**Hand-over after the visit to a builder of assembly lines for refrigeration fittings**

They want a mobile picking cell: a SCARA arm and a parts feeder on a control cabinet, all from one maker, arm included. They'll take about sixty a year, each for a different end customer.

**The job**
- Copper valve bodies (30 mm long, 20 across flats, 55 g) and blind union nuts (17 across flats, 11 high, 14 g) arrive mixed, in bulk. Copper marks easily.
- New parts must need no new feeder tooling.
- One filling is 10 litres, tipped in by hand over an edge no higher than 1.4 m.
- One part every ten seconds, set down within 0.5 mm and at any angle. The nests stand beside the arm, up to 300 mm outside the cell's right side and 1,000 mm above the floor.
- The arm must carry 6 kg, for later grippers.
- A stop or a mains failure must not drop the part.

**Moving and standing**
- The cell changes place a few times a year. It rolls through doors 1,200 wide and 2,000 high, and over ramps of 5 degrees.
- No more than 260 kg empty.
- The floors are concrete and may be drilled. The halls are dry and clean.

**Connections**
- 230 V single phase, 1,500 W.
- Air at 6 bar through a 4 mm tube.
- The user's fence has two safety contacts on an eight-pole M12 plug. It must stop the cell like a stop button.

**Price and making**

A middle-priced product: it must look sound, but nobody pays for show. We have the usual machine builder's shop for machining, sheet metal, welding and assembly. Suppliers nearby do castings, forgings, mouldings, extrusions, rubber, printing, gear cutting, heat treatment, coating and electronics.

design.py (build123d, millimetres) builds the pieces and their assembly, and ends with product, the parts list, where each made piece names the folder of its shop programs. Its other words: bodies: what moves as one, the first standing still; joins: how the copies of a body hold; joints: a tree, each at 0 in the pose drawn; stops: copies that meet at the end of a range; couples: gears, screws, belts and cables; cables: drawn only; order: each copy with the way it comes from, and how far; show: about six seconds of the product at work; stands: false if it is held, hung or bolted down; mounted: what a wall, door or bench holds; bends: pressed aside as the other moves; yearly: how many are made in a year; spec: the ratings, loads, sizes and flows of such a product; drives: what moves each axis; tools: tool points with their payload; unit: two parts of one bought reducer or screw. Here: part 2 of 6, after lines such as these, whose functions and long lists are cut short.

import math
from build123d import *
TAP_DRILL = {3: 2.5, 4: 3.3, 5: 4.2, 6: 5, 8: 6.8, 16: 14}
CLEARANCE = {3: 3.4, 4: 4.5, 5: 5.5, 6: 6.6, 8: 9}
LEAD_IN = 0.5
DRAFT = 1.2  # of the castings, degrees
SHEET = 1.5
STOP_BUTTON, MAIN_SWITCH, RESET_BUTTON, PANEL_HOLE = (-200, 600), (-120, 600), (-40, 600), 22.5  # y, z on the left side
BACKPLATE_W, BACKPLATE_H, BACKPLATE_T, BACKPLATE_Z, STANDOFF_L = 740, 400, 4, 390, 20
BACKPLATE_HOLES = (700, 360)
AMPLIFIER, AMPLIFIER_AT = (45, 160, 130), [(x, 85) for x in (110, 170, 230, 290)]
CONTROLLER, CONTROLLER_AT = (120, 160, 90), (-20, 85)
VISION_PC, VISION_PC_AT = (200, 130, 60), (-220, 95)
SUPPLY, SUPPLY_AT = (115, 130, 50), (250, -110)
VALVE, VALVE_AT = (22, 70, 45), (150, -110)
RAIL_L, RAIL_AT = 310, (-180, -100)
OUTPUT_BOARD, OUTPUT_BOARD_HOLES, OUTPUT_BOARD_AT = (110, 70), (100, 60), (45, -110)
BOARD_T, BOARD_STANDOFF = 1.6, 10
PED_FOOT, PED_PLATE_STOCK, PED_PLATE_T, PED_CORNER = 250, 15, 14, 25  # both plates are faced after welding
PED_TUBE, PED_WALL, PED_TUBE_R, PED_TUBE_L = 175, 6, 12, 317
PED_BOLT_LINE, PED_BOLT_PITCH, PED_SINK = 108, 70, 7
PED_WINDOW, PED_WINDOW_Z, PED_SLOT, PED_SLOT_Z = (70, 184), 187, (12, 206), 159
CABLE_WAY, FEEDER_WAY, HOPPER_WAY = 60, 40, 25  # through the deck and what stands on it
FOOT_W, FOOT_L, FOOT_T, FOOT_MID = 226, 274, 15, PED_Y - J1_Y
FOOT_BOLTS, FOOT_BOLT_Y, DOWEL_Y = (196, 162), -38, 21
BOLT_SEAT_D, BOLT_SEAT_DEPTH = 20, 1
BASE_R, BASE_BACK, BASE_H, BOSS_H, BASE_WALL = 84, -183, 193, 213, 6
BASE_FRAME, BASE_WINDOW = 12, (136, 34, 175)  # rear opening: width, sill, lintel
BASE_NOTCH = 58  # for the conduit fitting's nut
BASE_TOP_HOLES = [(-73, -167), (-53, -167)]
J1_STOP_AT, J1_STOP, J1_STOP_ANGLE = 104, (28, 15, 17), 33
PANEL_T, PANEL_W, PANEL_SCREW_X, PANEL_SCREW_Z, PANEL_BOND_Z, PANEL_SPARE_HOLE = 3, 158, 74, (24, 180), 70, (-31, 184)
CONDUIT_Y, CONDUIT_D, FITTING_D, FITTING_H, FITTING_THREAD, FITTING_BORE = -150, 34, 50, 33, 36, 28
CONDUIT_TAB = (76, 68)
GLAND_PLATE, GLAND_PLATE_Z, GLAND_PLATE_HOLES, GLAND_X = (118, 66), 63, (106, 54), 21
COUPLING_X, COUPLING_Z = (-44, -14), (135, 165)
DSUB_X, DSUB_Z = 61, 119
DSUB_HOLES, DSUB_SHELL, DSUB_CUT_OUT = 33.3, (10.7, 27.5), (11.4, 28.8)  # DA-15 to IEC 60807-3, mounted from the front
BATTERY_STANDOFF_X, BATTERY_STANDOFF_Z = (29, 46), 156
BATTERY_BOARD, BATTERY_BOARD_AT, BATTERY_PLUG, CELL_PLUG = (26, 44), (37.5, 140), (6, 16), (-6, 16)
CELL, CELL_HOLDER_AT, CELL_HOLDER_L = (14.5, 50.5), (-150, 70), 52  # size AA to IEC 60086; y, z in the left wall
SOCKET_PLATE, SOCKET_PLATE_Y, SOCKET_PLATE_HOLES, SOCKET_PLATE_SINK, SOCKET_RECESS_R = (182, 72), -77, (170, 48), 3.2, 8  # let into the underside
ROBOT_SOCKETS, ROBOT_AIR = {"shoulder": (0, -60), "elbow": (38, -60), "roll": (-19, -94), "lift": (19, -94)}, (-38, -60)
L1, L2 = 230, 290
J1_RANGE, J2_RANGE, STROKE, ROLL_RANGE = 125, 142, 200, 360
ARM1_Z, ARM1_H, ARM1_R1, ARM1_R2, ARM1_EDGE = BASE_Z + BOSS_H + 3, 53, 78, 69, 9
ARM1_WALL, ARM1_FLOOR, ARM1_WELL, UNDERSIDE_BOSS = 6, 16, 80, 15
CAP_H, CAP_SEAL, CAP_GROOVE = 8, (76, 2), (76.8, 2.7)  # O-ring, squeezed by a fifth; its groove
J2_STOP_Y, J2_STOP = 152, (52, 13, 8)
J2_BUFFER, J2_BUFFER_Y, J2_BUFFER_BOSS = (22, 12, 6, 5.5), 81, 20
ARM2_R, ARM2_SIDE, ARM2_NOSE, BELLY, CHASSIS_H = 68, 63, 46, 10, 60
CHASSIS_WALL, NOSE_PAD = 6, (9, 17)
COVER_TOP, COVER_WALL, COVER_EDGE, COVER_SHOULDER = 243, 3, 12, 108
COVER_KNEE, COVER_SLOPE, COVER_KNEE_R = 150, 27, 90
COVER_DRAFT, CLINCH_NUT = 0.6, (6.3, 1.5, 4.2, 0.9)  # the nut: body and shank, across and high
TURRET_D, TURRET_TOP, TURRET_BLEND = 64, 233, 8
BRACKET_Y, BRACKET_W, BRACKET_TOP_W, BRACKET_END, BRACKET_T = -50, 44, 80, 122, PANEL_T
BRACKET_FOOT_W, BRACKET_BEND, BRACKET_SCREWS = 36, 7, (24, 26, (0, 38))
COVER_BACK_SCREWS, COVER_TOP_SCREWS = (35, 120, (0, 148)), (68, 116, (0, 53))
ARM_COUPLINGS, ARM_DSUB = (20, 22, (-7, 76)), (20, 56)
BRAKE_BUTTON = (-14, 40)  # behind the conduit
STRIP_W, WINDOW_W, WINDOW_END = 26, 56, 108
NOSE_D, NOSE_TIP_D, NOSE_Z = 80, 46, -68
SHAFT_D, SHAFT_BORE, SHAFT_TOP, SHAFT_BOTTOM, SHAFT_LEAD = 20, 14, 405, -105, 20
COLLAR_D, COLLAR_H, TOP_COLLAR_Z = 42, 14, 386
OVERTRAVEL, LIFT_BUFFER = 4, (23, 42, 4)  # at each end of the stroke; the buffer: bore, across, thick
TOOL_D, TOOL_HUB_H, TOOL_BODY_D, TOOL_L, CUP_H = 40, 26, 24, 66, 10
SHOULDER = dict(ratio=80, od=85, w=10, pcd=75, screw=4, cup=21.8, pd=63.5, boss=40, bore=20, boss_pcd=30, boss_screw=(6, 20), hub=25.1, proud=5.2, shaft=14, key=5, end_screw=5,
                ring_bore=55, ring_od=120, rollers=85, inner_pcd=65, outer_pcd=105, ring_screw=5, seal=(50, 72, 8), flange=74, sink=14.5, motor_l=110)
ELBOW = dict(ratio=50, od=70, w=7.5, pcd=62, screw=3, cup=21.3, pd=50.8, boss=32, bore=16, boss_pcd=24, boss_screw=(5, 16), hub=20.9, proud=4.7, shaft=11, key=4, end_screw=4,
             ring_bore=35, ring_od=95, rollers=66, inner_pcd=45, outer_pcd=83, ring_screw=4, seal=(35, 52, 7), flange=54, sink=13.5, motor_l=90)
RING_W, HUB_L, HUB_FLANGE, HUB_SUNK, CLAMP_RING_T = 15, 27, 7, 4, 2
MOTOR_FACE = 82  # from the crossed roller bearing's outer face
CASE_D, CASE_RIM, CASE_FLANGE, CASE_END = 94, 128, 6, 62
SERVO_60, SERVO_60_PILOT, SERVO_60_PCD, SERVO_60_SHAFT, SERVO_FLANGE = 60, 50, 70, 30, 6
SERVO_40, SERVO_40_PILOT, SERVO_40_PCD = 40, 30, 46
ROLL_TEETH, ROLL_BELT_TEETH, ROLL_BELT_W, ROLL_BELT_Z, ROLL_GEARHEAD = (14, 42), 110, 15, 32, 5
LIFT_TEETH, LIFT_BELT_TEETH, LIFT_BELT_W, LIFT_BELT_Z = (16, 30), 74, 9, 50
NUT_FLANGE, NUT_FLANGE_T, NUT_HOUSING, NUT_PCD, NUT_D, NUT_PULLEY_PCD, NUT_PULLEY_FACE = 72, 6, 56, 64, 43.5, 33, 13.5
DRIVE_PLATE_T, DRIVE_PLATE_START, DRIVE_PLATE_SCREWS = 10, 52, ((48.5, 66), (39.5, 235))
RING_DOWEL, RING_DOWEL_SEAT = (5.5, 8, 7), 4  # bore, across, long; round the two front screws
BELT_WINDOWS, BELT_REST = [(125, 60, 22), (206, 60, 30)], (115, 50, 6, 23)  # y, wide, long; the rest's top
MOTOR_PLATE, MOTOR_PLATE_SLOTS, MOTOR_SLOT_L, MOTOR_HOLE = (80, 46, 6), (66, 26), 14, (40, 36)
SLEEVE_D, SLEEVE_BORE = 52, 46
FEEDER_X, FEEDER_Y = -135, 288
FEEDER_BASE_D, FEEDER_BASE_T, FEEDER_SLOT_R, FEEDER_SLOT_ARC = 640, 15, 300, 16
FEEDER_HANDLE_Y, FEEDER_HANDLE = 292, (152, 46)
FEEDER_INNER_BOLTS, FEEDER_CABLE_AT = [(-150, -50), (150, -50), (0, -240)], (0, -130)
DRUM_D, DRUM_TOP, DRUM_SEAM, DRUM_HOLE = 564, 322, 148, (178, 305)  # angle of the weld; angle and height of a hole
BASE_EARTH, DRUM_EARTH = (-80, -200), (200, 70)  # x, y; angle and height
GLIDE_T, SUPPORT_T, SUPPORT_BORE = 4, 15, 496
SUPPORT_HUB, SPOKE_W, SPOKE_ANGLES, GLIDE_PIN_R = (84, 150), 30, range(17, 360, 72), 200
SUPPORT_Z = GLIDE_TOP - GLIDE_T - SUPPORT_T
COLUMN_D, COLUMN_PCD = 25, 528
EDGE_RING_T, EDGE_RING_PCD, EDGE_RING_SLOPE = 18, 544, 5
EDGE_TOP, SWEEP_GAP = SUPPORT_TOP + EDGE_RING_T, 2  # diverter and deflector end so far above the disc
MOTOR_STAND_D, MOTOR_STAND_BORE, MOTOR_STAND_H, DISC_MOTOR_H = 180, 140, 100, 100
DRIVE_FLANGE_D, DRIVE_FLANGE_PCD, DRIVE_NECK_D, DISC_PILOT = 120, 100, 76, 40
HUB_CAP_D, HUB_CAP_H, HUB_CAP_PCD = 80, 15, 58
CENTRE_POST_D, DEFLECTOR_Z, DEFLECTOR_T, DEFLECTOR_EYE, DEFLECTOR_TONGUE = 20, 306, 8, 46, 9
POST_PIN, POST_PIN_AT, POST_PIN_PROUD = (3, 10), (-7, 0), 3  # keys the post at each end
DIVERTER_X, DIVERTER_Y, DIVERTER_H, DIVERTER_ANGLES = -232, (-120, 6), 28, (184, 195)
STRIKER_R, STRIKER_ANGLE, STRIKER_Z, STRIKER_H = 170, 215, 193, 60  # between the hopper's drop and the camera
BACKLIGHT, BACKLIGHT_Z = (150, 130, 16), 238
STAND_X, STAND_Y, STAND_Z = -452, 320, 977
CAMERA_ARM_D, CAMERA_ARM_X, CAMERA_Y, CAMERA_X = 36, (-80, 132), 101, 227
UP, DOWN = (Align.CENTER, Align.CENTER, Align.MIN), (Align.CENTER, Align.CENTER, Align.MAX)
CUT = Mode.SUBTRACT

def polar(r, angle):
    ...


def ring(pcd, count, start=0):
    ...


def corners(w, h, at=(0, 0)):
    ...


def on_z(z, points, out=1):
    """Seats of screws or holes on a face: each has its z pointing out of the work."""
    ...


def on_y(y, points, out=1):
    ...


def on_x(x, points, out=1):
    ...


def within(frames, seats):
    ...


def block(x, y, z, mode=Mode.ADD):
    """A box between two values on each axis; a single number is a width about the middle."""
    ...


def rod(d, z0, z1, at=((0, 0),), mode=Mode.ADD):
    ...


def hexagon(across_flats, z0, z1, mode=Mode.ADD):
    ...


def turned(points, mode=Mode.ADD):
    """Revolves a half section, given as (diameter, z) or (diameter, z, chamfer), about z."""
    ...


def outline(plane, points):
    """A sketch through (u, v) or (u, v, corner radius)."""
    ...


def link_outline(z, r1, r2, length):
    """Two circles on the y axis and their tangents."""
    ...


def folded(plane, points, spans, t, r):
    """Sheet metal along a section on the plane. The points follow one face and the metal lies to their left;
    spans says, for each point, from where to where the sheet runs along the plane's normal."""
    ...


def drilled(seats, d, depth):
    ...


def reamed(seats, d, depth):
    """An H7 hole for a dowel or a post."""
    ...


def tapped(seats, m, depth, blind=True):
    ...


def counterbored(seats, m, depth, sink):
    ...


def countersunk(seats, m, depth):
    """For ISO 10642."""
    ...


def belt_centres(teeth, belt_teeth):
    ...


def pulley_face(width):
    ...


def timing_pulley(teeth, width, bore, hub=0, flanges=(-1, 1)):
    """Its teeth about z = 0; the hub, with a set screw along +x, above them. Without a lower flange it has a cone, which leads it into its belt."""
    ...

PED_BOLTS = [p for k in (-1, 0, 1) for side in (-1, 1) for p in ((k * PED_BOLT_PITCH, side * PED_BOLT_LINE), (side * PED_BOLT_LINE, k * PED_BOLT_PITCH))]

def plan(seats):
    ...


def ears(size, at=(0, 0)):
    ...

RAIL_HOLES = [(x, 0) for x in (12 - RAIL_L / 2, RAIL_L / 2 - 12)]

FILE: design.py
def circuit_board(size, holes):
    with BuildPart() as board:
        with BuildSketch():
            RectangleRounded(*size, 2)
        extrude(amount=BOARD_T)
        drilled(on_z(BOARD_T, holes), 3.2, BOARD_T)
    return board.part


def make_output_board():
    return circuit_board(OUTPUT_BOARD, corners(*OUTPUT_BOARD_HOLES))


GEAR_SCREWS = [*[p for at in AMPLIFIER_AT for p in ears(AMPLIFIER, at)], *ears(CONTROLLER, CONTROLLER_AT), *ears(VISION_PC, VISION_PC_AT), *ears(SUPPLY, SUPPLY_AT), *ears(VALVE, VALVE_AT)]
RAIL_SCREWS = [(RAIL_AT[0] + x, RAIL_AT[1]) for x, _ in RAIL_HOLES]
EARTH_STUD, LUG_T = (-340, -20), 0.8


def make_earth_lug():
    with BuildPart() as lug:
        rod(8.5, 0, LUG_T)
        block((0, 7.6), 3.4, (0, LUG_T))
        Hole(2.15)
        with BuildSketch(Plane.YZ.offset(7)):
            with Locations((0, 2.1)):
                Circle(2)
                Circle(1.5, mode=CUT)
        extrude(amount=6)
    return lug.part


def make_backplate():
    with BuildPart() as plate:
        block(BACKPLATE_W, BACKPLATE_H, (-BACKPLATE_T, 0))
        fillet(plate.edges().filter_by(Axis.Z), 5)
        drilled(on_z(0, corners(*BACKPLATE_HOLES)), CLEARANCE[6], BACKPLATE_T)
        tapped(on_z(0, [*GEAR_SCREWS, *RAIL_SCREWS, EARTH_STUD]), 4, BACKPLATE_T, blind=False)
        drilled(on_z(0, corners(*OUTPUT_BOARD_HOLES, OUTPUT_BOARD_AT)), 4.2, BACKPLATE_T)
    return plate.part


# ---------------------------------------------------------------- pedestal

ROBOT_BOLTS = corners(*FOOT_BOLTS, (0, FOOT_BOLT_Y))
ROBOT_DOWELS = [(side * FOOT_BOLTS[0] / 2, DOWEL_Y) for side in (-1, 1)]


def make_pedestal_foot():
    with BuildPart() as foot:
        with BuildSketch():
            RectangleRounded(PED_FOOT, PED_FOOT, PED_CORNER)
            Circle(CABLE_WAY / 2, mode=CUT)
        extrude(amount=PED_PLATE_T)
        counterbored(on_z(PED_PLATE_T, PED_BOLTS), 8, PED_PLATE_T, PED_SINK)
    return foot.part


def make_pedestal_column():
    with BuildPart() as column:
        with BuildSketch():
            RectangleRounded(PED_TUBE, PED_TUBE, PED_TUBE_R)
            RectangleRounded(PED_TUBE - 2 * PED_WALL, PED_TUBE - 2 * PED_WALL, PED_TUBE_R - PED_WALL, mode=CUT)
        extrude(amount=PED_TUBE_L)
        for plane, (w, h), z in ((Plane.XZ, PED_WINDOW, PED_WINDOW_Z), (Plane.YZ, PED_SLOT, PED_SLOT_Z)):
            with BuildSketch(plane):
                with Locations((0, z)):
                    SlotOverall(h, w, rotation=90)
            extrude(amount=PED_TUBE, both=True, mode=CUT)
    return column.part


def make_pedestal_head():
    """About the J1 axis, its top on z = 0."""
    with BuildPart() as head:
        with BuildSketch():
            with Locations((0, FOOT_MID)):
                RectangleRounded(FOOT_W, FOOT_L, PED_CORNER)
                RectangleRounded(120, 120, 20, mode=CUT)  # cable way
        extrude(amount=-PED_PLATE_T)
        tapped(on_z(0, ROBOT_BOLTS), 8, PED_PLATE_T, blind=False)
        reamed(on_z(0, ROBOT_DOWELS), 8, PED_PLATE_T)
    return head.part


# ---------------------------------------------------------------- gearing of J1 and J2
# Each piece is drawn with z = 0 on the crossed roller bearing's outer face and the motor toward +z.

RING_START = 22.5


def spline_seat(j):
    return HUB_L + j["cup"]


def cup_floor(j):
    return HUB_L + 0.084 * j["pd"]


def outer_bolts(j):
    return ring(j["outer_pcd"], 8, RING_START)


def inner_bolts(j):
    return ring(j["inner_pcd"], 8, RING_START)


def spline_bolts(j):
    return ring(j["pcd"], 12)


def boss_bolts(j):
    return ring(j["boss_pcd"], 8)


SERVO_60_BOLTS, SERVO_40_BOLTS = ring(SERVO_60_PCD, 4, 45), ring(SERVO_40_PCD, 4, 45)


def roller_ring(j, inner):
    track, mid, roller = j["rollers"], RING_W / 2, 4.2
    with BuildPart() as part:
        if inner:
            turned([(j["ring_bore"], 0, 0.7), (track - 0.5, 0), (track - 0.5, mid - roller), (track, mid - roller), (track + 2 * roller, mid), (track, mid + roller),
                    (track - 0.5, mid + roller), (track - 0.5, RING_W), (j["ring_bore"], RING_W, 0.7)])
            drilled(on_z(RING_W, inner_bolts(j)), j["ring_screw"], RING_W)
        else:
            turned([(track + 0.1, 0), (j["ring_od"], 0, 0.7), (j["ring_od"], RING_W, 0.7), (track + 0.1, RING_W), (track + 0.1, mid + roller), (track + 0.1 + 2 * roller, mid), (track + 0.1, mid - roller)])
            counterbored(on_z(0, outer_bolts(j), -1), j["ring_screw"], RING_W, j["ring_screw"] + 0.4)
    return part.part


def shaft_seal(j):
    bore, outside, w = j["seal"]
    z = RING_W + 1
    with BuildPart() as seal:
        turned([(bore + 3, z), (outside, z, 0.6), (outside, z + w, 0.6), (outside - 4.5, z + w), (outside - 4.5, z + 2), (bore + 4.5, z + 2), (bore + 4.5, z + w - 0.5), (bore + 3, z + w - 0.5), (bore, z + 0.72 * w), (bore + 3, z + 2)])
    return seal.part


def circular_spline(j):
    z = spline_seat(j)
    with BuildPart() as part:
        turned([(1.002 * j["pd"], z), (j["od"], z, 0.7), (j["od"], z + j["w"], 0.7), (1.002 * j["pd"], z + j["w"])])
        drilled(on_z(z + j["w"], spline_bolts(j)), j["screw"] + 0.5, j["w"])
    return part.part


def flexspline(j):
    d, t, rim = 0.993 * j["pd"], 0.012 * j["pd"], spline_seat(j) + j["w"]
    with BuildPart() as cup:
        turned([(j["bore"], HUB_L), (j["boss"], HUB_L), (j["boss"], HUB_L + t / 2), (d - t, HUB_L + t / 2, 3.5 * t), (d - t, rim - j["w"] - t), (d, rim - j["w"]), (d, rim),
                (d - 3 * t, rim), (d - 3 * t, HUB_L + 1.5 * t, 3 * t), (j["boss"], HUB_L + 1.5 * t), (j["boss"], cup_floor(j)), (j["bore"], cup_floor(j))])
        drilled(on_z(cup_floor(j), boss_bolts(j)), CLEARANCE[j["boss_screw"][0]], 8)
    return cup.part


SHAFT_TIP = MOTOR_FACE - SERVO_60_SHAFT


def wave_generator(j):
    """Its keyed hub ends in a retaining disc, which the end screw draws onto the motor's shaft."""
    z, race, way = spline_seat(j), 0.82 * j["pd"], CLEARANCE[j["end_screw"]]
    rim = z + j["w"] - 0.3
    with BuildPart() as plug:
        turned([(way, SHAFT_TIP), (way, z), (0.955 * j["pd"], z), (0.955 * j["pd"], rim), (race + 3.5, rim), (race + 3.5, rim - 3), (race - 3.5, rim - 3), (race - 3.5, rim),
                (j["hub"], rim), (j["hub"], rim + 0.3 + j["proud"]), (j["shaft"], rim + 0.3 + j["proud"]), (j["shaft"], SHAFT_TIP)])
        block(j["key"], (0, j["shaft"] / 2 + 0.45 * j["key"]), (SHAFT_TIP, MOTOR_FACE), CUT)
    return plug.part


def output_hub(j):
    body, neck, pilot, bore = j["ring_bore"] - 0.02, j["seal"][0] - 0.02, j["bore"] - 0.02, j["bore"] - 3
    step = [(body, RING_W + 0.5, LEAD_IN), (neck, RING_W + 0.5)] if neck < body else []
    with BuildPart() as hub:
        turned([(bore, -HUB_FLANGE), (j["flange"] - 0.02, -HUB_FLANGE, LEAD_IN), (j["flange"] - 0.02, 0), (body, 0), *step, (neck, HUB_L, 1), (pilot, HUB_L), (pilot, HUB_L + 4, LEAD_IN), (bore, HUB_L + 4)])
        drilled(on_z(-HUB_FLANGE, inner_bolts(j), -1), CLEARANCE[j["ring_screw"]], HUB_FLANGE)
        tapped(on_z(HUB_L, boss_bolts(j)), j["boss_screw"][0], 2.5 * j["boss_screw"][0])
    return hub.part


def clamp_ring(j):
    """Eight screws of class 12.9 grip the cup's boss: 230 N m at the shoulder and 130 at the elbow."""
    with BuildPart() as part:
        turned([(j["bore"], cup_floor(j)), (j["boss"], cup_floor(j)), (j["boss"], cup_floor(j) + CLAMP_RING_T), (j["bore"], cup_floor(j) + CLAMP_RING_T)])
        drilled(on_z(cup_floor(j) + CLAMP_RING_T, boss_bolts(j)), CLEARANCE[j["boss_screw"][0]], CLAMP_RING_T)
    return part.part


def motor_flange(j):
    z, spigot, relief = spline_seat(j) + j["w"], j["od"] - 0.02, round(j["pd"] + 2)
    rim = [(spigot, CHASSIS_H + 0.2), (84, CHASSIS_H + 0.2), (84, MOTOR_FACE, LEAD_IN)] if spigot < 84 else [(spigot, MOTOR_FACE, LEAD_IN)]
    with BuildPart() as flange:
        turned([(relief, z), (spigot, z, LEAD_IN), *rim, (SERVO_60_PILOT, MOTOR_FACE, LEAD_IN), (SERVO_60_PILOT, z + 1), (relief, z + 1)])
        counterbored(on_z(MOTOR_FACE, spline_bolts(j)), j["screw"], MOTOR_FACE - z, j["sink"])
        tapped(on_z(MOTOR_FACE, SERVO_60_BOLTS), 4, 7)
    return flange.part


def gear_bore(j, end):
    """Half section of the room for seal, cup and circular spline, from the bearing's seat to the motor's side."""
    (shaft, seal, w), relief, room = j["seal"], j["rollers"] + 7, round(j["pd"] + 3)
    return [(relief, RING_W), (relief, RING_W + 1), (seal, RING_W + 1, LEAD_IN), (seal, RING_W + 1 + w), (shaft + 8, RING_W + 1 + w), (shaft + 8, HUB_L - 1),
            (room, HUB_L - 1), (room, spline_seat(j)), (j["od"], spline_seat(j)), (j["od"], end, LEAD_IN)]


def make_shoulder_gear_case():
    """Bearing and circular spline are seated in one piece, so they run true to each other."""
    j, rim = SHOULDER, CASE_RIM - 0.3
    with BuildPart() as case:
        turned([*gear_bore(j, CASE_END), (CASE_D, CASE_END, LEAD_IN), (CASE_D, RING_W + CASE_FLANGE), (rim, RING_W + CASE_FLANGE, LEAD_IN), (rim, 0), (j["ring_od"], 0, LEAD_IN), (j["ring_od"], RING_W)])
        drilled(on_z(RING_W, outer_bolts(j), -1), CLEARANCE[j["ring_screw"]], CASE_FLANGE)
        tapped(on_z(spline_seat(j), spline_bolts(j)), j["screw"], 12.5)
    return case.part


def make_shoulder_hub():
    return output_hub(SHOULDER)


def make_elbow_hub():
    return output_hub(ELBOW)


def make_shoulder_clamp_ring():
    return clamp_ring(SHOULDER)


def make_elbow_clamp_ring():
    return clamp_ring(ELBOW)


def make_shoulder_motor_flange():
    return motor_flange(SHOULDER)


def make_elbow_motor_flange():
    return motor_flange(ELBOW)


def servo_case(side, pilot, bolts, length, nose=3):
    """Its flange on z = 0 and the body above; the encoder's cap at the top has the plug, toward +y."""
    with BuildPart() as case:
        block(side, side, (0, length - 22))
        chamfer(case.edges().filter_by(Axis.Z), 1)
        with Locations(*on_z(SERVO_FLANGE, bolts)):
            Box(side / 5 + 1, side / 5 + 1, length, align=UP, mode=CUT)
        rod(side - 4, length - 22, length)
        block(16, (0, side / 2 + 6), (length - 20, length - 6))
        rod(pilot - 0.02, -nose, 0)
        drilled(on_z(SERVO_FLANGE, bolts), CLEARANCE[4], SERVO_FLANGE)
        turned([(0, -nose), (14.1, -nose), (14.1, 9.95), (0.6 * side + 0.5, 9.95), (0.6 * side + 0.5, 50.05), (0, 50.05)], CUT)
    return case.part


def servo_rotor(side, nose=3):
    rod(14, -nose, 10)
    rod(0.6 * side, 10, 50)


def joint_motor_rotor(j):
    """With the catalogue's shaft end: 14 x 30 and a 5 key at 400 W, 11 x 30 and a 4 key at 200 W."""
    tip = -SERVO_60_SHAFT
    with BuildPart() as rotor:
        servo_rotor(SERVO_60)
        turned([(0, tip), (j["shaft"] - 0.01, tip, LEAD_IN), (j["shaft"] - 0.01, -3), (0, -3)])
        block(j["key"] - 0.02, (0, j["shaft"] / 2 + 0.4 * j["key"]), (tip + 1, tip + 21))
        drilled(on_z(tip, [(0, 0)], -1), j["end_screw"], 11)
    return rotor.part


def flatted_shaft(d, z0, z1):
    """A motor's shaft end, with a flat toward +x for the set screw."""
    turned([(0, z0), (d - 0.01, z0, LEAD_IN), (d - 0.01, z1), (0, z1)])
    block((d / 2 - 0.5, d), d, (z0, z1 - 2), CUT)


def belt_motor_rotor(d, length, nose):
    with BuildPart() as rotor:
        flatted_shaft(d, -length, -nose)
        servo_rotor(SERVO_40, nose)
    return rotor.part


# ---------------------------------------------------------------- robot base

PANEL_Y = BASE_BACK - PANEL_T
PANEL_SCREWS = [(side * PANEL_SCREW_X, z) for side in (-1, 1) for z in PANEL_SCREW_Z] + [(-PANEL_SCREW_X, PANEL_BOND_Z)]
GLAND_PLATE_SCREWS = corners(*GLAND_PLATE_HOLES, (0, GLAND_PLATE_Z))
BASE_COUPLINGS = [(x, z) for x in COUPLING_X for z in COUPLING_Z]
DSUB_SCREWS = [(0, -DSUB_HOLES / 2), (0, DSUB_HOLES / 2)]
BATTERY_STANDOFFS = [(x, BATTERY_STANDOFF_Z) for x in BATTERY_STANDOFF_X]
BATTERY_BOARD_HOLES = [(x - BATTERY_BOARD_AT[0], BATTERY_BOARD_AT[1] - z) for x, z in BATTERY_STANDOFFS]
SOCKET_PLATE_SCREWS = corners(*SOCKET_PLATE_HOLES, (0, SOCKET_PLATE_Y))
SLOPE = math.tan(math.radians(DRAFT))
CELL_SEAT = Location((CELL_HOLDER_AT[1] * SLOPE - BASE_R, *CELL_HOLDER_AT), (0, DRAFT - 90, 0))


def base_outline(z, r, back):
    with BuildSketch(Plane.XY.offset(z)) as sketch:
        with BuildLine():
            Polyline((-r, 0), (-r, back), (r, back), (r, 0))
            ThreePointArc((r, 0), (0, r), (-r, 0))
        make_face()
    return sketch.sketch


def base_foot(stock=0):
    with BuildSketch(Plane.XY.offset(-stock)) as foot:
        with Locations((0, FOOT_MID)):
            RectangleRounded(FOOT_W + 2 * stock * SLOPE, FOOT_L + 2 * stock * SLOPE, PED_CORNER + stock * SLOPE)
    extrude(foot.sketch, amount=FOOT_T + stock, taper=DRAFT)


def bolt_seats():
    with Locations(*on_z(FOOT_T - BOLT_SEAT_DEPTH, ROBOT_BOLTS)):
        Cone(BOLT_SEAT_D / 2, BOLT_SEAT_D / 2 + 0.5, 4, align=UP, mode=CUT)


def base_outside():
    """The solid body on its foot, drafted upward, with stock on the seat of the panel."""
    back = BASE_BACK - 5.8
    with BuildPart() as body:
        extrude(base_outline(0, BASE_R, back), amount=BOSS_H, taper=DRAFT)
        with BuildSketch(Plane.XY.offset(BASE_H)):
            with Locations((0, back / 2 - 5)):
                Rectangle(3 * BASE_R, 10 - back)
        step = extrude(amount=BOSS_H, mode=Mode.PRIVATE)
        add(step - Solid.make_cone(BASE_R, BASE_R - BOSS_H * SLOPE, BOSS_H), mode=CUT)
        for side in (-1, 1):
            with BuildSketch(Plane.XY.offset(BASE_H)):
                with Locations(Rot(0, 0, side * J1_STOP_ANGLE) * Pos(0, -J1_STOP_AT)):
                    RectangleRounded(*J1_STOP[:2], 3)
            extrude(amount=J1_STOP[2], taper=2)
        base_foot()
        for side in (-1, 1):  # blend into the foot
            x = side * (BASE_R - FOOT_T * SLOPE)
            with BuildSketch(Plane.XZ):
                with BuildLine():
                    Polyline((x + side * 6, FOOT_T), (x - side * 3, FOOT_T), (x - side * 3, FOOT_T + 6), (x - side * 6 * SLOPE, FOOT_T + 6))
                    RadiusArc((x - side * 6 * SLOPE, FOOT_T + 6), (x + side * 6, FOOT_T), -side * 6.2)
                make_face()
            extrude(amount=-BASE_BACK)
        bolt_seats()
    return body.part


def base_room():
    """All that the core forms inside, with the rear opening."""
    ring_bottom = BOSS_H - RING_W - CASE_FLANGE - 18
    with BuildPart() as room:
        extrude(base_outline(-20, BASE_R - BASE_WALL + 20 * SLOPE, BASE_BACK + BASE_FRAME - 2), amount=BASE_H + 12, taper=DRAFT)
        fillet(room.edges().group_by(Axis.Z)[-1], 4)
        turned([(0, ring_bottom), (CASE_RIM - 4, ring_bottom, 3), (CASE_RIM + 6, BASE_H), (0, BASE_H)], CUT)
        half, sill, lintel = BASE_WINDOW[0] / 2, *BASE_WINDOW[1:]
        extrude(outline(Plane.XZ.offset(-BASE_BACK + 10), [(-half, sill, 4), (half, sill, 4), (half, lintel, 4), (-half, lintel, 4)]), amount=-BASE_FRAME - 20)
        turned([(0, ring_bottom - 1), (CASE_D - 4, ring_bottom - 1), (CASE_D - 6, ring_bottom + 14, 3), (0, ring_bottom + 14)])
    return room.part


def behind_base():
    """What lies behind the seat of the connector panel, above the foot."""
    section = [(BASE_BACK, FOOT_T), (BASE_BACK, BASE_H - 3), (BASE_BACK + 4, BASE_H + 1), (BASE_BACK - 60, BASE_H + 1), (BASE_BACK - 60, -30), (FOOT_MID - FOOT_L / 2 - 3, -30), (FOOT_MID - FOOT_L / 2 - 3, FOOT_T)]
    with BuildPart() as room:
        extrude(outline(Plane.YZ, section), amount=FOOT_W, both=True)
    return room.part


def make_base():
    seat = BOSS_H - RING_W - CASE_FLANGE
    with BuildPart() as base:
        add(base_outside())
        add(behind_base(), mode=CUT)
        add(base_room(), mode=CUT)
        turned([(0, seat - 30), (CASE_D + 2, seat - 30), (CASE_D + 2, seat), (CASE_RIM, seat), (CASE_RIM, BOSS_H - LEAD_IN), (CASE_RIM + 2 * LEAD_IN, BOSS_H), (0, BOSS_H)], CUT)
        block(BASE_NOTCH, (BASE_BACK - 1, CONDUIT_Y), (BASE_WINDOW[2] - 1, BASE_H), CUT)
        rod(BASE_NOTCH, BASE_WINDOW[2] - 1, BASE_H, [(0, CONDUIT_Y)], CUT)
        with BuildSketch():
            with Locations((0, SOCKET_PLATE_Y)):
                RectangleRounded(SOCKET_PLATE[0] + 2, SOCKET_PLATE[1] + 2, SOCKET_RECESS_R)
        extrude(amount=SOCKET_PLATE_SINK, mode=CUT)
        tapped(on_z(SOCKET_PLATE_SINK, SOCKET_PLATE_SCREWS, -1), 4, 8.2)
        tapped(on_z(seat, outer_bolts(SHOULDER)), 5, 11)
        tapped(on_z(BASE_H, BASE_TOP_HOLES), 3, 4.5)
        drilled([CELL_SEAT], PANEL_HOLE, BASE_WALL + 0.5)
        drilled(on_z(FOOT_T, ROBOT_BOLTS), CLEARANCE[8], FOOT_T)
        reamed(on_z(FOOT_T, ROBOT_DOWELS), 8, FOOT_T)
        tapped(on_y(BASE_BACK, PANEL_SCREWS, -1), 4, 7)
    return base.part


def dsub_cut_out(seat):
    with BuildSketch(Plane(seat)) as cut:
        RectangleRounded(*DSUB_CUT_OUT, 1.5)
    extrude(cut.sketch, amount=-PANEL_T, mode=CUT)
    tapped(within(seat, on_z(0, DSUB_SCREWS)), 3, PANEL_T, blind=False)


BASE_DSUB = Location((DSUB_X, PANEL_Y, DSUB_Z), (90, 0, 0))


def make_connector_panel():
    top, sill, shoulder = BASE_H + PANEL_T, FOOT_T + 1, BASE_H - PANEL_T - 1
    with BuildPart() as panel:
        folded(Plane.YZ, [(PANEL_Y + CONDUIT_TAB[1], top), (PANEL_Y, top), (PANEL_Y, GLAND_PLATE_Z)], [(-CONDUIT_TAB[0] / 2, CONDUIT_TAB[0] / 2)] * 3, PANEL_T, PANEL_T)
        with BuildSketch(Plane.XZ.offset(-PANEL_Y)):
            with Locations((0, (sill + shoulder) / 2)):
                RectangleRounded(PANEL_W, shoulder - sill, 3)
        extrude(amount=-PANEL_T)
        with BuildSketch(Plane.XZ.offset(-PANEL_Y)):
            with Locations((0, GLAND_PLATE_Z)):
                RectangleRounded(GLAND_PLATE[0] - 22, GLAND_PLATE[1] - 22, 4)
        extrude(amount=-PANEL_T, mode=CUT)
        drilled(on_z(top, [(0, CONDUIT_Y)]), FITTING_THREAD + 0.5, PANEL_T)
        drilled(on_y(PANEL_Y, PANEL_SCREWS, -1), CLEARANCE[4], PANEL_T)
        drilled(on_y(PANEL_Y, BASE_COUPLINGS, -1), 12.5, PANEL_T)
        drilled(on_y(PANEL_Y, BATTERY_STANDOFFS, -1), 4.2, PANEL_T)
        tapped(on_y(PANEL_Y, [*GLAND_PLATE_SCREWS, PANEL_SPARE_HOLE], -1), 3, PANEL_T, blind=False)
        dsub_cut_out(BASE_DSUB)
    return panel.part


def make_gland_plate():
    with BuildPart() as plate:
        with BuildSketch():
            RectangleRounded(*GLAND_PLATE, 3)
        extrude(amount=PANEL_T)
        drilled(on_z(PANEL_T, [(-GLAND_X, 0), (GLAND_X, 0)]), 25.5, PANEL_T)
        drilled(on_z(PANEL_T, corners(*GLAND_PLATE_HOLES)), CLEARANCE[3], PANEL_T)
    return plate.part


def make_socket_plate():
    """All of the robot's lines end here, and are unplugged through the pedestal's window"""
    with BuildPart() as plate:
        with BuildSketch():
            with Locations((0, SOCKET_PLATE_Y)):
                RectangleRounded(*SOCKET_PLATE, SOCKET_RECESS_R)
        extrude(amount=PANEL_T)
        drilled(on_z(PANEL_T, ROBOT_SOCKETS.values()), 25.5, PANEL_T)
        drilled(on_z(PANEL_T, [ROBOT_AIR]), 12.5, PANEL_T)
        countersunk(on_z(0, SOCKET_PLATE_SCREWS, -1), 4, PANEL_T)
    return plate.part


def make_battery_board():
    return circuit_board(BATTERY_BOARD, BATTERY_BOARD_HOLES)


def make_conduit_fitting():
    with BuildPart() as fitting:
        turned([(FITTING_BORE, -10), (FITTING_THREAD, -10, 0.8), (FITTING_THREAD, 0), (FITTING_D - 5, 0), (FITTING_D - 5, 9), (FITTING_D, 9, 1), (FITTING_D, FITTING_H, 2),
                (CONDUIT_D + 0.5, FITTING_H), (CONDUIT_D + 0.5, FITTING_H - 15), (FITTING_BORE, FITTING_H - 15)])
    return fitting.part


# ---------------------------------------------------------------- inner arm

UNDERSIDE_SCREWS = [(side * x, y) for side in (-1, 1) for x, y in ((64, 80), (58, L1 + 10))]
ELBOW_PAD = ARM1_H - ARM1_FLOOR


def cast_boss(d, z0, z1, at):
    """A boss of diameter d at z0, which widens toward its root at z1."""
    with Locations(*on_z(z0, at, 1 if z1 > z0 else -1)):
        Cone(d / 2, d / 2 + abs(z1 - z0) * math.tan(math.radians(1.5)), abs(z1 - z0), align=UP)

def inner_arm_casting(stock=0):
    """Open below; stock lies on the underside and on the elbow's pad."""
    grow, roof = stock * SLOPE, ARM1_H - ARM1_WALL - 1
    with BuildPart() as arm:
        extrude(link_outline(-stock, ARM1_R1 + grow, ARM1_R2 + grow, L1), amount=ARM1_H + stock, taper=DRAFT)
        fillet(arm.edges().group_by(Axis.Z)[-1], ARM1_EDGE)
        pocket = extrude(link_outline(-stock, ARM1_R1 - ARM1_WALL + grow, ARM1_R2 - ARM1_WALL + grow, L1), amount=roof + stock, taper=DRAFT, mode=Mode.PRIVATE)
        add(pocket.solid().fillet(5, pocket.edges().group_by(Axis.Z)[-1]), mode=CUT)
        spread = 2 * stock * math.tan(math.radians(1.5))
        cast_boss(ARM1_WELL + 12 - spread, -stock, roof, [(0, 0)])
        cast_boss(ELBOW["flange"] + 8 - spread, ELBOW_PAD - stock, roof, [(0, L1)])
        cast_boss(18 - spread, -stock, roof, [(0, J1_STOP_AT)])
        cast_boss(UNDERSIDE_BOSS - spread, -stock, roof, UNDERSIDE_SCREWS)
        extrude(outline(Plane.XZ.offset(-ARM1_WELL / 2), [(-2.5, 12), (2.5, 12), (3.5, roof), (-3.5, roof)]), amount=ARM1_WELL / 2 - J1_STOP_AT)
        extrude(outline(Plane.XZ.offset(-J1_STOP_AT), [(-2.5, ELBOW_PAD + 1), (2.5, ELBOW_PAD + 1), (3.5, roof), (-3.5, roof)]), amount=J1_STOP_AT - L1 + 28)
        with BuildSketch(Plane.XY.offset(ARM1_H)):
            with Locations((0, J2_STOP_Y)):
                RectangleRounded(*J2_STOP[:2], 2)
        extrude(amount=J2_STOP[2], taper=3)
    return arm.part


def make_inner_arm():
    shoulder, elbow, top = SHOULDER["flange"], ELBOW["flange"], ARM1_H
    with BuildPart() as arm:
        add(inner_arm_casting())
        turned([(0, 0), (shoulder + 2 * LEAD_IN, 0), (shoulder, LEAD_IN), (shoulder, HUB_SUNK), (20, HUB_SUNK), (20, ARM1_FLOOR), (ARM1_WELL - 2, ARM1_FLOOR), (ARM1_WELL - 2, top - CAP_H),
                (ARM1_WELL, top - CAP_H), (ARM1_WELL, top - LEAD_IN), (ARM1_WELL + 2 * LEAD_IN, top), (0, top)], CUT)
        rod(elbow, top - HUB_SUNK, top, [(0, L1)], CUT)
        drilled(on_z(ARM1_FLOOR, inner_bolts(SHOULDER)), CLEARANCE[5], ARM1_FLOOR - HUB_SUNK)
        drilled(within(Pos(0, L1), on_z(top - HUB_SUNK, inner_bolts(ELBOW))), CLEARANCE[4], ARM1_FLOOR - HUB_SUNK)
        tapped(on_z(0, UNDERSIDE_SCREWS, -1), 4, 9)
        tapped(on_z(0, [(0, J1_STOP_AT)], -1), 8, 16)
    return arm.part


def make_arm_cap():
    """Its top on z = 0. Its O-ring holds it, and a sucker lifts it off the screws of J1."""
    d, (groove, w) = ARM1_WELL - 0.1, CAP_GROOVE
    high, low = (w - CAP_H) / 2, (-w - CAP_H) / 2
    with BuildPart() as cap:
        turned([(0, 0), (d, 0), (d, high), (groove, high), (groove, low), (d, low), (d, -CAP_H, LEAD_IN), (ARM1_WELL - 10, -CAP_H), (ARM1_WELL - 10, -3), (0, -3)])
    return cap.part


def make_arm_underside():
    with BuildPart() as cover:
        extrude(link_outline(0, ARM1_R1 - 1, ARM1_R2 - 1, L1), amount=-SHEET)
        rod(SHOULDER["flange"] + 4, -SHEET, 0, mode=CUT)
        drilled(on_z(0, UNDERSIDE_SCREWS), CLEARANCE[4], SHEET)
        drilled(on_z(0, [(0, J1_STOP_AT)]), CLEARANCE[8], SHEET)
    return cover.part


# ---------------------------------------------------------------- outer arm

ROLL_MOTOR_Y, LIFT_MOTOR_Y = L2 - belt_centres(ROLL_TEETH, ROLL_BELT_TEETH), L2 - belt_centres(LIFT_TEETH, LIFT_BELT_TEETH)
PLATE_BOSSES = [(side * x, y) for side in (-1, 1) for x, y in DRIVE_PLATE_SCREWS]
REAR_BOSSES, DOWELLED_BOSSES = PLATE_BOSSES[::2], PLATE_BOSSES[1::2]
PLATE_TOP = CHASSIS_H + DRIVE_PLATE_T
MOTOR_SEAT = PLATE_TOP + MOTOR_PLATE[2]
NUT_BOLTS, NUT_PULLEY_BOLTS = ring(NUT_PCD, 6), ring(NUT_PULLEY_PCD, 6)
BRACKET_TOP = COVER_TOP - COVER_WALL
ARM_DSUB_SEAT = Pos(*ARM_DSUB, BRACKET_TOP)
COVER_LEAN = math.tan(math.radians(COVER_DRAFT))
CLINCH_NUTS, COVER_TAPS = corners(*COVER_BACK_SCREWS)[::2], corners(*COVER_BACK_SCREWS)[1::2]


def cover_back(z):
    """The y of the cover's flat back, which leans from the clinch nuts below onto the harness bracket above."""
    return BRACKET_Y - BRACKET_T - CLINCH_NUT[1] - COVER_WALL - 0.03 + (z - CLINCH_NUTS[0][1]) * COVER_LEAN


COVER_BACK_SEATS = [seat for x, z in corners(*COVER_BACK_SCREWS) for seat in on_y(cover_back(z) - 0.03, [(x, z)], -1)]


def chassis_casting(stock=0):
    """A tray, parted at its rim; stock lies on the rim, under the elbow and on both sides of the nose's pad."""
    top, grow, floor, back = CHASSIS_H + stock, stock * SLOPE, BELLY + CHASSIS_WALL, cover_back(CHASSIS_H)
    with BuildPart() as chassis:
        extrude(link_outline(top, ARM2_SIDE + grow, ARM2_NOSE + grow, L2), amount=BELLY - top, taper=DRAFT)
        fillet(chassis.edges().group_by(Axis.Z)[0], 4)
        pocket = extrude(link_outline(top, ARM2_SIDE - CHASSIS_WALL + grow, ARM2_NOSE - CHASSIS_WALL + grow, L2), amount=floor - top, taper=DRAFT, mode=Mode.PRIVATE)
        add(pocket.solid().fillet(3, pocket.edges().group_by(Axis.Z)[0]), mode=CUT)
        turned([(0, -stock), (2 * (ARM2_R - (CHASSIS_H + stock) * SLOPE), -stock), (2 * (ARM2_R + grow), top), (0, top)])
        with BuildSketch(Plane.YZ):  # trough round the elbow's boss
            with BuildLine():
                FilletPolyline((44 - grow, top), (44 + (CHASSIS_H - 36) * SLOPE, 36), (62 - (CHASSIS_H - 36) * SLOPE, 36), (62 + grow, top), radius=4)
                Line((62 + grow, top), (44 - grow, top))
            make_face()
        trough = revolve(axis=Axis.Z, revolution_arc=260, mode=Mode.PRIVATE)
        add(trough.rotate(Axis.Z, -130), mode=CUT)
        cast_boss(14 - 2 * stock * math.tan(math.radians(1.5)), top, floor, PLATE_BOSSES)
        cast_boss(NUT_FLANGE + 1, NOSE_PAD[1] + stock, floor, [(0, L2)])
        cast_boss(NOSE_D + 1, NOSE_PAD[0] - stock, BELLY, [(0, L2)])
        cast_boss(18, J2_BUFFER_BOSS, floor, [(0, J2_BUFFER_Y)])
        with BuildSketch(Plane.XY.offset(floor)):  # holds the roll belt up until its motor is in
            with Locations((0, BELT_REST[0])):
                RectangleRounded(*BELT_REST[1:3], 2)
        extrude(amount=BELT_REST[3] - floor, taper=3)
        extrude(outline(Plane.YZ, [(-80, -10), (back + (CHASSIS_H + 10) * SLOPE, -10), (back - grow, top), (-80, top)]), amount=ARM2_R, both=True, mode=CUT)
    return chassis.part


def make_chassis():
    j = ELBOW
    with BuildPart() as chassis:
        add(chassis_casting())
        turned([(0, 0), (j["ring_od"] + 2 * LEAD_IN, 0), (j["ring_od"], LEAD_IN), (j["ring_od"], RING_W), *[p[:2] for p in gear_bore(j, CHASSIS_H)], (0, CHASSIS_H)], CUT)
        rod(NUT_HOUSING, 0, CHASSIS_H, [(0, L2)], CUT)
        half = BRACKET_FOOT_W / 2 + 8
        extrude(outline(Plane.XY, [(-half, -80), (half, -80), (half, BRACKET_Y, 7.5), (-half, BRACKET_Y, 7.5)]), amount=CHASSIS_H, mode=CUT)
        tapped(on_z(RING_W, outer_bolts(j), -1), 4, 11)
        tapped(on_z(spline_seat(j), spline_bolts(j)), 3, 11)
        tapped(on_z(CHASSIS_H, REAR_BOSSES), 5, 12)
        reamed(on_z(CHASSIS_H, DOWELLED_BOSSES), RING_DOWEL[1], RING_DOWEL_SEAT)
        tapped(on_z(CHASSIS_H - RING_DOWEL_SEAT, DOWELLED_BOSSES), 5, 13)
        tapped(on_z(BELLY, [(0, J2_BUFFER_Y)], -1), J2_BUFFER[2], J2_BUFFER_BOSS - BELLY, blind=False)
        drilled(within(Pos(0, L2), on_z(NOSE_PAD[1], NUT_BOLTS)), CLEARANCE[4], NOSE_PAD[1] - NOSE_PAD[0])
        tapped(on_y(BRACKET_Y, corners(*BRACKET_SCREWS), -1), 4, 7)
    return chassis.part


NOSE_ROOM_Z = -46
NOSE_WEB, SLEEVE_WEB = NOSE_Z + OVERTRAVEL + LIFT_BUFFER[2], TOP_COLLAR_Z - STROKE - OVERTRAVEL - LIFT_BUFFER[2]


def make_nose_cone():
    """The lower collar overruns into its tip, where a buffer lies on the web."""
    seat, skirt = NOSE_PAD[0] - NUT_FLANGE_T, NOSE_PAD[0] - 0.5
    with BuildPart() as cone:
        turned([(SHAFT_D + 2, NOSE_WEB), (COLLAR_D + 1, NOSE_WEB), (COLLAR_D + 1, NOSE_Z), (NOSE_TIP_D, NOSE_Z), (NOSE_D, -6), (NOSE_D, skirt), (NUT_FLANGE + 0.05, skirt, LEAD_IN),
                (NUT_FLANGE + 0.05, seat), (NUT_D + 2.5, seat), (NUT_D + 2.5, NOSE_ROOM_Z), (SHAFT_D + 2, NOSE_ROOM_Z)])
        tapped(on_z(seat, NUT_BOLTS), 4, 12)
    return cone.part


def make_nut_bearing():
    """Flanged outer ring of a rotary nut: its seat on z = 0 and the pulley toward +z."""
    with BuildPart() as outer:
        turned([(NUT_D + 0.1, -NUT_FLANGE_T), (NUT_FLANGE, -NUT_FLANGE_T), (NUT_FLANGE, 0), (NUT_HOUSING - 0.02, 0), (NUT_HOUSING - 0.02, 8, LEAD_IN), (NUT_D + 0.1, 8), (NUT_D + 0.1, 4), (NUT_D + 6.1, 1), (NUT_D + 0.1, -2)])
        drilled(on_z(0, ring(NUT_PCD, 6, 90)), CLEARANCE[4], NUT_FLANGE_T)
    return outer.part


def rotary_nut(tail, splined):
    with BuildPart() as nut:
        turned([(SHAFT_D + 0.04, -tail), (NUT_D, -tail, 1), (NUT_D, -2), (NUT_D + 6, 1), (NUT_D, 4), (NUT_D, NUT_PULLEY_FACE), (24, NUT_PULLEY_FACE), (24, NUT_PULLEY_FACE + 3), (SHAFT_D + 0.04, NUT_PULLEY_FACE + 3)])
        if splined:
            rod(2.96, -tail + 4, NUT_PULLEY_FACE - 4, ring(SHAFT_D + 1, 2, 90))  # rows of balls
        drilled(on_z(NUT_PULLEY_FACE, NUT_PULLEY_BOLTS), 3, 10)
    return nut.part


def nut_pulley(teeth, width):
    """Bolted with its underside to a nut."""
    face = pulley_face(width)
    with BuildPart() as pulley:
        add(timing_pulley(teeth, width, 24.03))
        counterbored(on_z(face, NUT_PULLEY_BOLTS), 3, 2 * face, 2 * face - 8)
    return pulley.part


def make_tool_shaft():
    """The screw's shallow helix isn't drawn"""
    with BuildPart() as shaft:
        turned([(SHAFT_BORE, SHAFT_BOTTOM), (SHAFT_D, SHAFT_BOTTOM, LEAD_IN), (SHAFT_D, SHAFT_TOP, LEAD_IN), (SHAFT_BORE, SHAFT_TOP)])
        rod(3, SHAFT_BOTTOM, SHAFT_TOP, ring(SHAFT_D + 1, 2), CUT)
        block(SHAFT_D, (-SHAFT_D, 1 - SHAFT_D / 2), (SHAFT_BOTTOM + 2, SHAFT_BOTTOM + 21), CUT)
    return shaft.part


COLLAR_SCREW = Location((5, 15.5, COLLAR_H / 2), (0, 90, 0))


def make_collar():
    with BuildPart() as collar:
        turned([(SHAFT_D, 0), (COLLAR_D, 0, 1), (COLLAR_D, COLLAR_H, 1), (SHAFT_D, COLLAR_H)])
        block(1.5, (0, COLLAR_D), (0, COLLAR_H), CUT)
        drilled([COLLAR_SCREW * Pos(0, 0, 15)], 7.4, 15)
        drilled([COLLAR_SCREW], CLEARANCE[4], 5)
        drilled([COLLAR_SCREW], 4, 22)
    return collar.part


TOOL_TOP = NOSE_Z - COLLAR_H
TOOL_END = TOOL_TOP - TOOL_L
TOOL_SCREWS = [(0, SHAFT_BOTTOM + 6), (0, SHAFT_BOTTOM + 16)]


def make_tool_holder():
    hub = TOOL_TOP - TOOL_HUB_H - 2
    with BuildPart() as tool:
        turned([(0, TOOL_END), (12, TOOL_END, LEAD_IN), (12, TOOL_END + 6), (TOOL_BODY_D, TOOL_END + 6, 1), (TOOL_BODY_D, hub), (TOOL_D, hub, 1), (TOOL_D, TOOL_TOP, LEAD_IN),
                (SHAFT_D + 0.02, TOOL_TOP, LEAD_IN), (SHAFT_D + 0.02, SHAFT_BOTTOM), (0, SHAFT_BOTTOM)])
        drilled(on_z(SHAFT_BOTTOM, [(0, 0)]), TAP_DRILL[5], 12)  # air way
        tapped(on_z(SHAFT_BOTTOM, [(0, 0)]), 5, 6)
        drilled(on_z(TOOL_END, [(0, 0)], -1), TAP_DRILL[5], SHAFT_BOTTOM - TOOL_END - 11)
        tapped(on_z(TOOL_END, [(0, 0)], -1), 5, 8)
        with BuildSketch(Plane.YZ.offset(TOOL_BODY_D / 2 - 5)):
            with Locations((0, hub - 15)):
                SlotOverall(24, 8, rotation=90)
        extrude(amount=6, mode=CUT)
        tapped(on_y(-TOOL_D / 2, TOOL_SCREWS, -1), 5, (TOOL_D - SHAFT_D) / 2 + 1, blind=False)
    return tool.part


def make_suction_cup():
    with BuildPart() as cup:
        turned([(0, 4.5), (5, 4.5), (5, 0), (6.6, 0), (6.6, -6), (10, -CUP_H), (9, -CUP_H), (0, 1.4 - CUP_H)])
        hexagon(8, -3, 0)
        Hole(1)
    return cup.part


def make_drive_plate():
    """Two ring dowels set its nut in line with the chassis's. Through the windows both belts are seen, guided and plucked."""
    inset = COVER_WALL + 0.4
    with BuildPart() as plate:
        extrude(link_outline(0, ARM2_SIDE - inset, ARM2_NOSE - inset, L2), amount=DRIVE_PLATE_T)
        block(200, (-100, DRIVE_PLATE_START), (0, DRIVE_PLATE_T), CUT)
        with BuildSketch():
            with Locations((0, ROLL_MOTOR_Y), (0, LIFT_MOTOR_Y)):
                SlotOverall(*MOTOR_HOLE, rotation=90)
            for y, w, length in BELT_WINDOWS:
                with Locations((0, y)):
                    RectangleRounded(w, length, 8)
        extrude(amount=DRIVE_PLATE_T, mode=CUT)
        rod(NUT_HOUSING, 0, DRIVE_PLATE_T, [(0, L2)], CUT)
        reamed(on_z(0, DOWELLED_BOSSES, -1), RING_DOWEL[1], RING_DOWEL_SEAT)
        drilled(on_z(DRIVE_PLATE_T, PLATE_BOSSES), CLEARANCE[5], DRIVE_PLATE_T)
        tapped(within(Pos(0, L2), on_z(DRIVE_PLATE_T, NUT_BOLTS)), 4, DRIVE_PLATE_T, blind=False)
        tapped(on_z(DRIVE_PLATE_T, [p for y in (ROLL_MOTOR_Y, LIFT_MOTOR_Y) for p in corners(*MOTOR_PLATE_SLOTS, (0, y))]), 4, DRIVE_PLATE_T, blind=False)
    return plate.part


def make_motor_plate():
    w, d, t = MOTOR_PLATE
    with BuildPart() as plate:
        with BuildSketch():
            RectangleRounded(w, d, 3)
            Circle(SERVO_40_PILOT / 2, mode=CUT)
            with GridLocations(*MOTOR_PLATE_SLOTS, 2, 2):
                SlotOverall(MOTOR_SLOT_L, CLEARANCE[4], rotation=90, mode=CUT)
        extrude(amount=t)
        tapped(on_z(t, SERVO_40_BOLTS), 4, t, blind=False)
    return plate.part


def make_stop_sleeve():
    """Past the end of the stroke the upper collar meets a buffer on its web."""
    foot, web, top = PLATE_TOP + NUT_FLANGE_T, SLEEVE_WEB, TURRET_TOP - 2
    with BuildPart() as stop:
        turned([(SLEEVE_BORE, foot), (NUT_FLANGE, foot), (NUT_FLANGE, foot + 6), (SLEEVE_D, foot + 6), (SLEEVE_D, top, LEAD_IN), (SLEEVE_BORE, top, LEAD_IN), (SLEEVE_BORE, web),
                (SHAFT_D + 3, web), (SHAFT_D + 3, web - 6), (SLEEVE_BORE, web - 6)])
        drilled(on_z(foot + 6, NUT_BOLTS), CLEARANCE[4], 6)
    return stop.part


def make_harness_bracket():
    back, half = BRACKET_Y - BRACKET_T, BRACKET_W / 2
    with BuildPart() as bracket:
        folded(Plane.YZ, [(0, BRACKET_TOP), (back, BRACKET_TOP), (back, CHASSIS_H + 2)], [(-half, half)] * 3, BRACKET_T, BRACKET_BEND)
        block(BRACKET_FOOT_W, (back, BRACKET_Y), (6, CHASSIS_H + 2))
        wide = BRACKET_TOP_W / 2
        extrude(outline(Plane.XY.offset(BRACKET_TOP), [(-half, -40), (half, -40), (wide, -20), (wide, BRACKET_END, 4), (-wide, BRACKET_END, 4), (-wide, -20)]), amount=-BRACKET_T)
        drilled(on_z(BRACKET_TOP, [(0, 0)]), FITTING_THREAD + 0.5, BRACKET_T)
        drilled(on_z(BRACKET_TOP, [*corners(*ARM_COUPLINGS), BRAKE_BUTTON]), 12.5, BRACKET_T)
        drilled(on_y(back, corners(*BRACKET_SCREWS), -1), CLEARANCE[4], BRACKET_T)
        drilled(on_y(back, CLINCH_NUTS, -1), CLINCH_NUT[2], BRACKET_T)
        tapped(on_y(back, COVER_TAPS, -1), 3, BRACKET_T, blind=False)
        tapped(on_z(BRACKET_TOP, corners(*COVER_TOP_SCREWS)), 3, BRACKET_T, blind=False)
        dsub_cut_out(ARM_DSUB_SEAT)
    return bracket.part


def cover_body(inset):
    """The cover as a solid, or with the wall as inset the room inside it."""
    top, end = COVER_TOP - inset, L2 + ARM2_NOSE + 10
    knee = COVER_KNEE - inset * math.tan(math.radians(COVER_SLOPE / 2))
    side = [(-80, CHASSIS_H), (end, CHASSIS_H), (end, top - (end - knee) * math.tan(math.radians(COVER_SLOPE))), (knee, top, COVER_KNEE_R - inset), (-80, top)]
    bulge, shoulder, turret = ARM2_R - inset, COVER_SHOULDER - inset, TURRET_D / 2 - inset
    with BuildPart() as body:
        loft([link_outline(CHASSIS_H + rise, ARM2_SIDE - inset - rise * COVER_LEAN, ARM2_NOSE - inset - rise * COVER_LEAN, L2) for rise in (0, COVER_TOP / 2, COVER_TOP)])
        extrude(outline(Plane.YZ, side), amount=ARM2_R + 1, both=True, mode=Mode.INTERSECT)
        fillet([e for e in body.edges() if e.bounding_box().min.Z > CHASSIS_H + 1], COVER_EDGE - inset)
        revolve(outline(Plane.XZ, [(0, CHASSIS_H), (bulge, CHASSIS_H), (bulge - (shoulder - CHASSIS_H) * COVER_LEAN, shoulder, 12 - inset), (bulge - 13, shoulder + 14), (0, shoulder + 14)]), axis=Axis.Z)
        with Locations((0, L2, CHASSIS_H)):
            Cone(turret + (TURRET_TOP - CHASSIS_H) * COVER_LEAN, turret, TURRET_TOP - CHASSIS_H, align=UP)
        fillet([e for e in body.edges().filter_by(GeomType.ELLIPSE) if e.is_closed], TURRET_BLEND + inset)
        extrude(outline(Plane.YZ, [(-80, 0), (cover_back(0) + inset, 0), (cover_back(2 * COVER_TOP) + inset, 2 * COVER_TOP), (-80, 2 * COVER_TOP)]), amount=ARM2_R, both=True, mode=CUT)
    return body.part


def make_arm_cover():
    grow = (COVER_TOP - CHASSIS_H) * COVER_LEAN
    strip, half, end = STRIP_W / 2 + grow - 1, WINDOW_W / 2 + grow, WINDOW_END + grow
    with BuildPart() as cover:
        add(cover_body(0))
        add(cover_body(COVER_WALL), mode=CUT)
        window = outline(Plane.XY.offset(CHASSIS_H), [(-strip, -80), (strip, -80), (strip, -39), (half, -23, 14), (half, end, 5), (-half, end, 5), (-half, -23, 14), (-strip, -39)])
        extrude(window, amount=COVER_TOP - CHASSIS_H + 1, taper=COVER_DRAFT, mode=CUT)
        drilled(COVER_BACK_SEATS, CLEARANCE[3], COVER_WALL + 0.1)
        drilled(on_z(COVER_TOP, corners(*COVER_TOP_SCREWS)), CLEARANCE[3], COVER_WALL)
    return cover.part


# ---------------------------------------------------------------- disc feeder

COLUMNS = ring(COLUMN_PCD, 4, 45)
MOTOR_STAND_BOLTS = ring((MOTOR_STAND_D + MOTOR_STAND_BORE) / 2, 4, 45)
EDGE_RING_BOLTS, DRIVE_FLANGE_BOLTS, HUB_CAP_BOLTS = ring(EDGE_RING_PCD, 8, 22.5), ring(DRIVE_FLANGE_PCD, 6), ring(HUB_CAP_PCD, 4, 60)
DIVERTER_BOLTS = [polar(EDGE_RING_PCD / 2, angle) for angle in DIVERTER_ANGLES]
HANDLE_FEET = [(x * FEEDER_HANDLE[0] / 2, y * FEEDER_HANDLE_Y) for y in (-1, 1) for x in (-1, 1)]
DISC_MOTOR_Z = FEEDER_BASE_T + MOTOR_STAND_H
DRIVE_FLANGE_Z = DISC_MOTOR_Z + DISC_MOTOR_H
DISC_AMPLIFIER_AT = (110, -140)
BACKLIGHT_AT = (STAND_X + CAMERA_X - FEEDER_X, STAND_Y + CAMERA_Y - FEEDER_Y)
BRACKET_SHEET, BRACKET_FOOT, BRACKET_HOLES = 3, 30, 24  # striker and backlight
STRIKER_BRACKET = Rot(0, 0, STRIKER_ANGLE) * Pos(STRIKER_R, 0, 0)
BACKLIGHT_BRACKETS = [Location((BACKLIGHT_AT[0] - side * BACKLIGHT[0] / 2, BACKLIGHT_AT[1], 0), (0, 0, 90 - 90 * side)) for side in (1, -1)]
BRACKET_PAIR = (-BRACKET_HOLES / 2, BRACKET_HOLES / 2)
STRIKER_FOOT = on_z(FEEDER_BASE_T + BRACKET_SHEET, [(-48, y) for y in BRACKET_PAIR])
BACKLIGHT_FOOT = on_z(FEEDER_BASE_T + BRACKET_SHEET, [(18, y) for y in BRACKET_PAIR])
BACKLIGHT_SEATS = on_x(-BRACKET_SHEET, [(y, BACKLIGHT_Z + BACKLIGHT[2] / 2) for y in BRACKET_PAIR], -1)
STRIKER_SEATS = on_z(STRIKER_Z - BRACKET_SHEET, [(0, y) for y in BRACKET_PAIR], -1)
DRUM_SCREW_Z = EDGE_TOP - 7.5
GLIDE_PIN = polar(GLIDE_PIN_R, SPOKE_ANGLES[3])
STAND_BOLT_Z = SUPPORT_Z + SUPPORT_T / 2


def on_drum(angle, z, r=DRUM_D / 2):
    return Rot(0, 0, angle) * on_x(r, [(0, z)])[0]


def round_drum(r):
    return [on_drum(45 + 90 * k, DRUM_SCREW_Z, r) for k in range(4)]


def make_feeder_base():
    top = FEEDER_BASE_T
    with BuildPart() as base:
        with BuildSketch():
            Circle(FEEDER_BASE_D / 2)
            for k in range(6):
                with BuildLine(mode=Mode.PRIVATE) as arc:
                    CenterArc((0, 0), FEEDER_SLOT_R, 30 + 60 * k - FEEDER_SLOT_ARC / 2, FEEDER_SLOT_ARC)
                SlotArc(arc.edge(), 11, mode=CUT)
            with Locations(FEEDER_CABLE_AT):
                Circle(FEEDER_WAY / 2, mode=CUT)
        extrude(amount=top)
        drilled(on_z(top, FEEDER_INNER_BOLTS), CLEARANCE[8], top)
        countersunk(on_z(0, [*COLUMNS, *MOTOR_STAND_BOLTS, (0, 0)], -1), 8, top)
        countersunk(on_z(0, HANDLE_FEET, -1), 6, top)
        tapped(on_z(top, plan(within(STRIKER_BRACKET, STRIKER_FOOT) + within(BACKLIGHT_BRACKETS, BACKLIGHT_FOOT))), 5, top, blind=False)
        tapped(on_z(top, [*ears(AMPLIFIER, DISC_AMPLIFIER_AT), BASE_EARTH]), 4, top, blind=False)
        drilled(on_z(top, [POST_PIN_AT]), POST_PIN[0] + 0.1, POST_PIN_PROUD + 0.5)
    return base.part


def tapped_bar(d, length, bottom, top=None):
    """A round bar with a tapped hole of the given thread in each end."""
    with BuildPart() as bar:
        turned([(0, 0), (d, 0, LEAD_IN), (d, length, LEAD_IN), (0, length)])
        tapped(on_z(0, [(0, 0)], -1), bottom, 2.25 * bottom)
        if top:
            tapped(on_z(length, [(0, 0)]), top, 2.25 * top)
    return bar.part


def make_column():
    return tapped_bar(COLUMN_D, SUPPORT_Z - FEEDER_BASE_T, 8, 8)


def make_centre_post():
    length = DEFLECTOR_Z - FEEDER_BASE_T
    with BuildPart() as post:
        add(tapped_bar(CENTRE_POST_D, length, 8, 6))
        reamed(on_z(0, [POST_PIN_AT], -1) + on_z(length, [POST_PIN_AT]), POST_PIN[0], POST_PIN[1] - POST_PIN_PROUD)
    return post.part
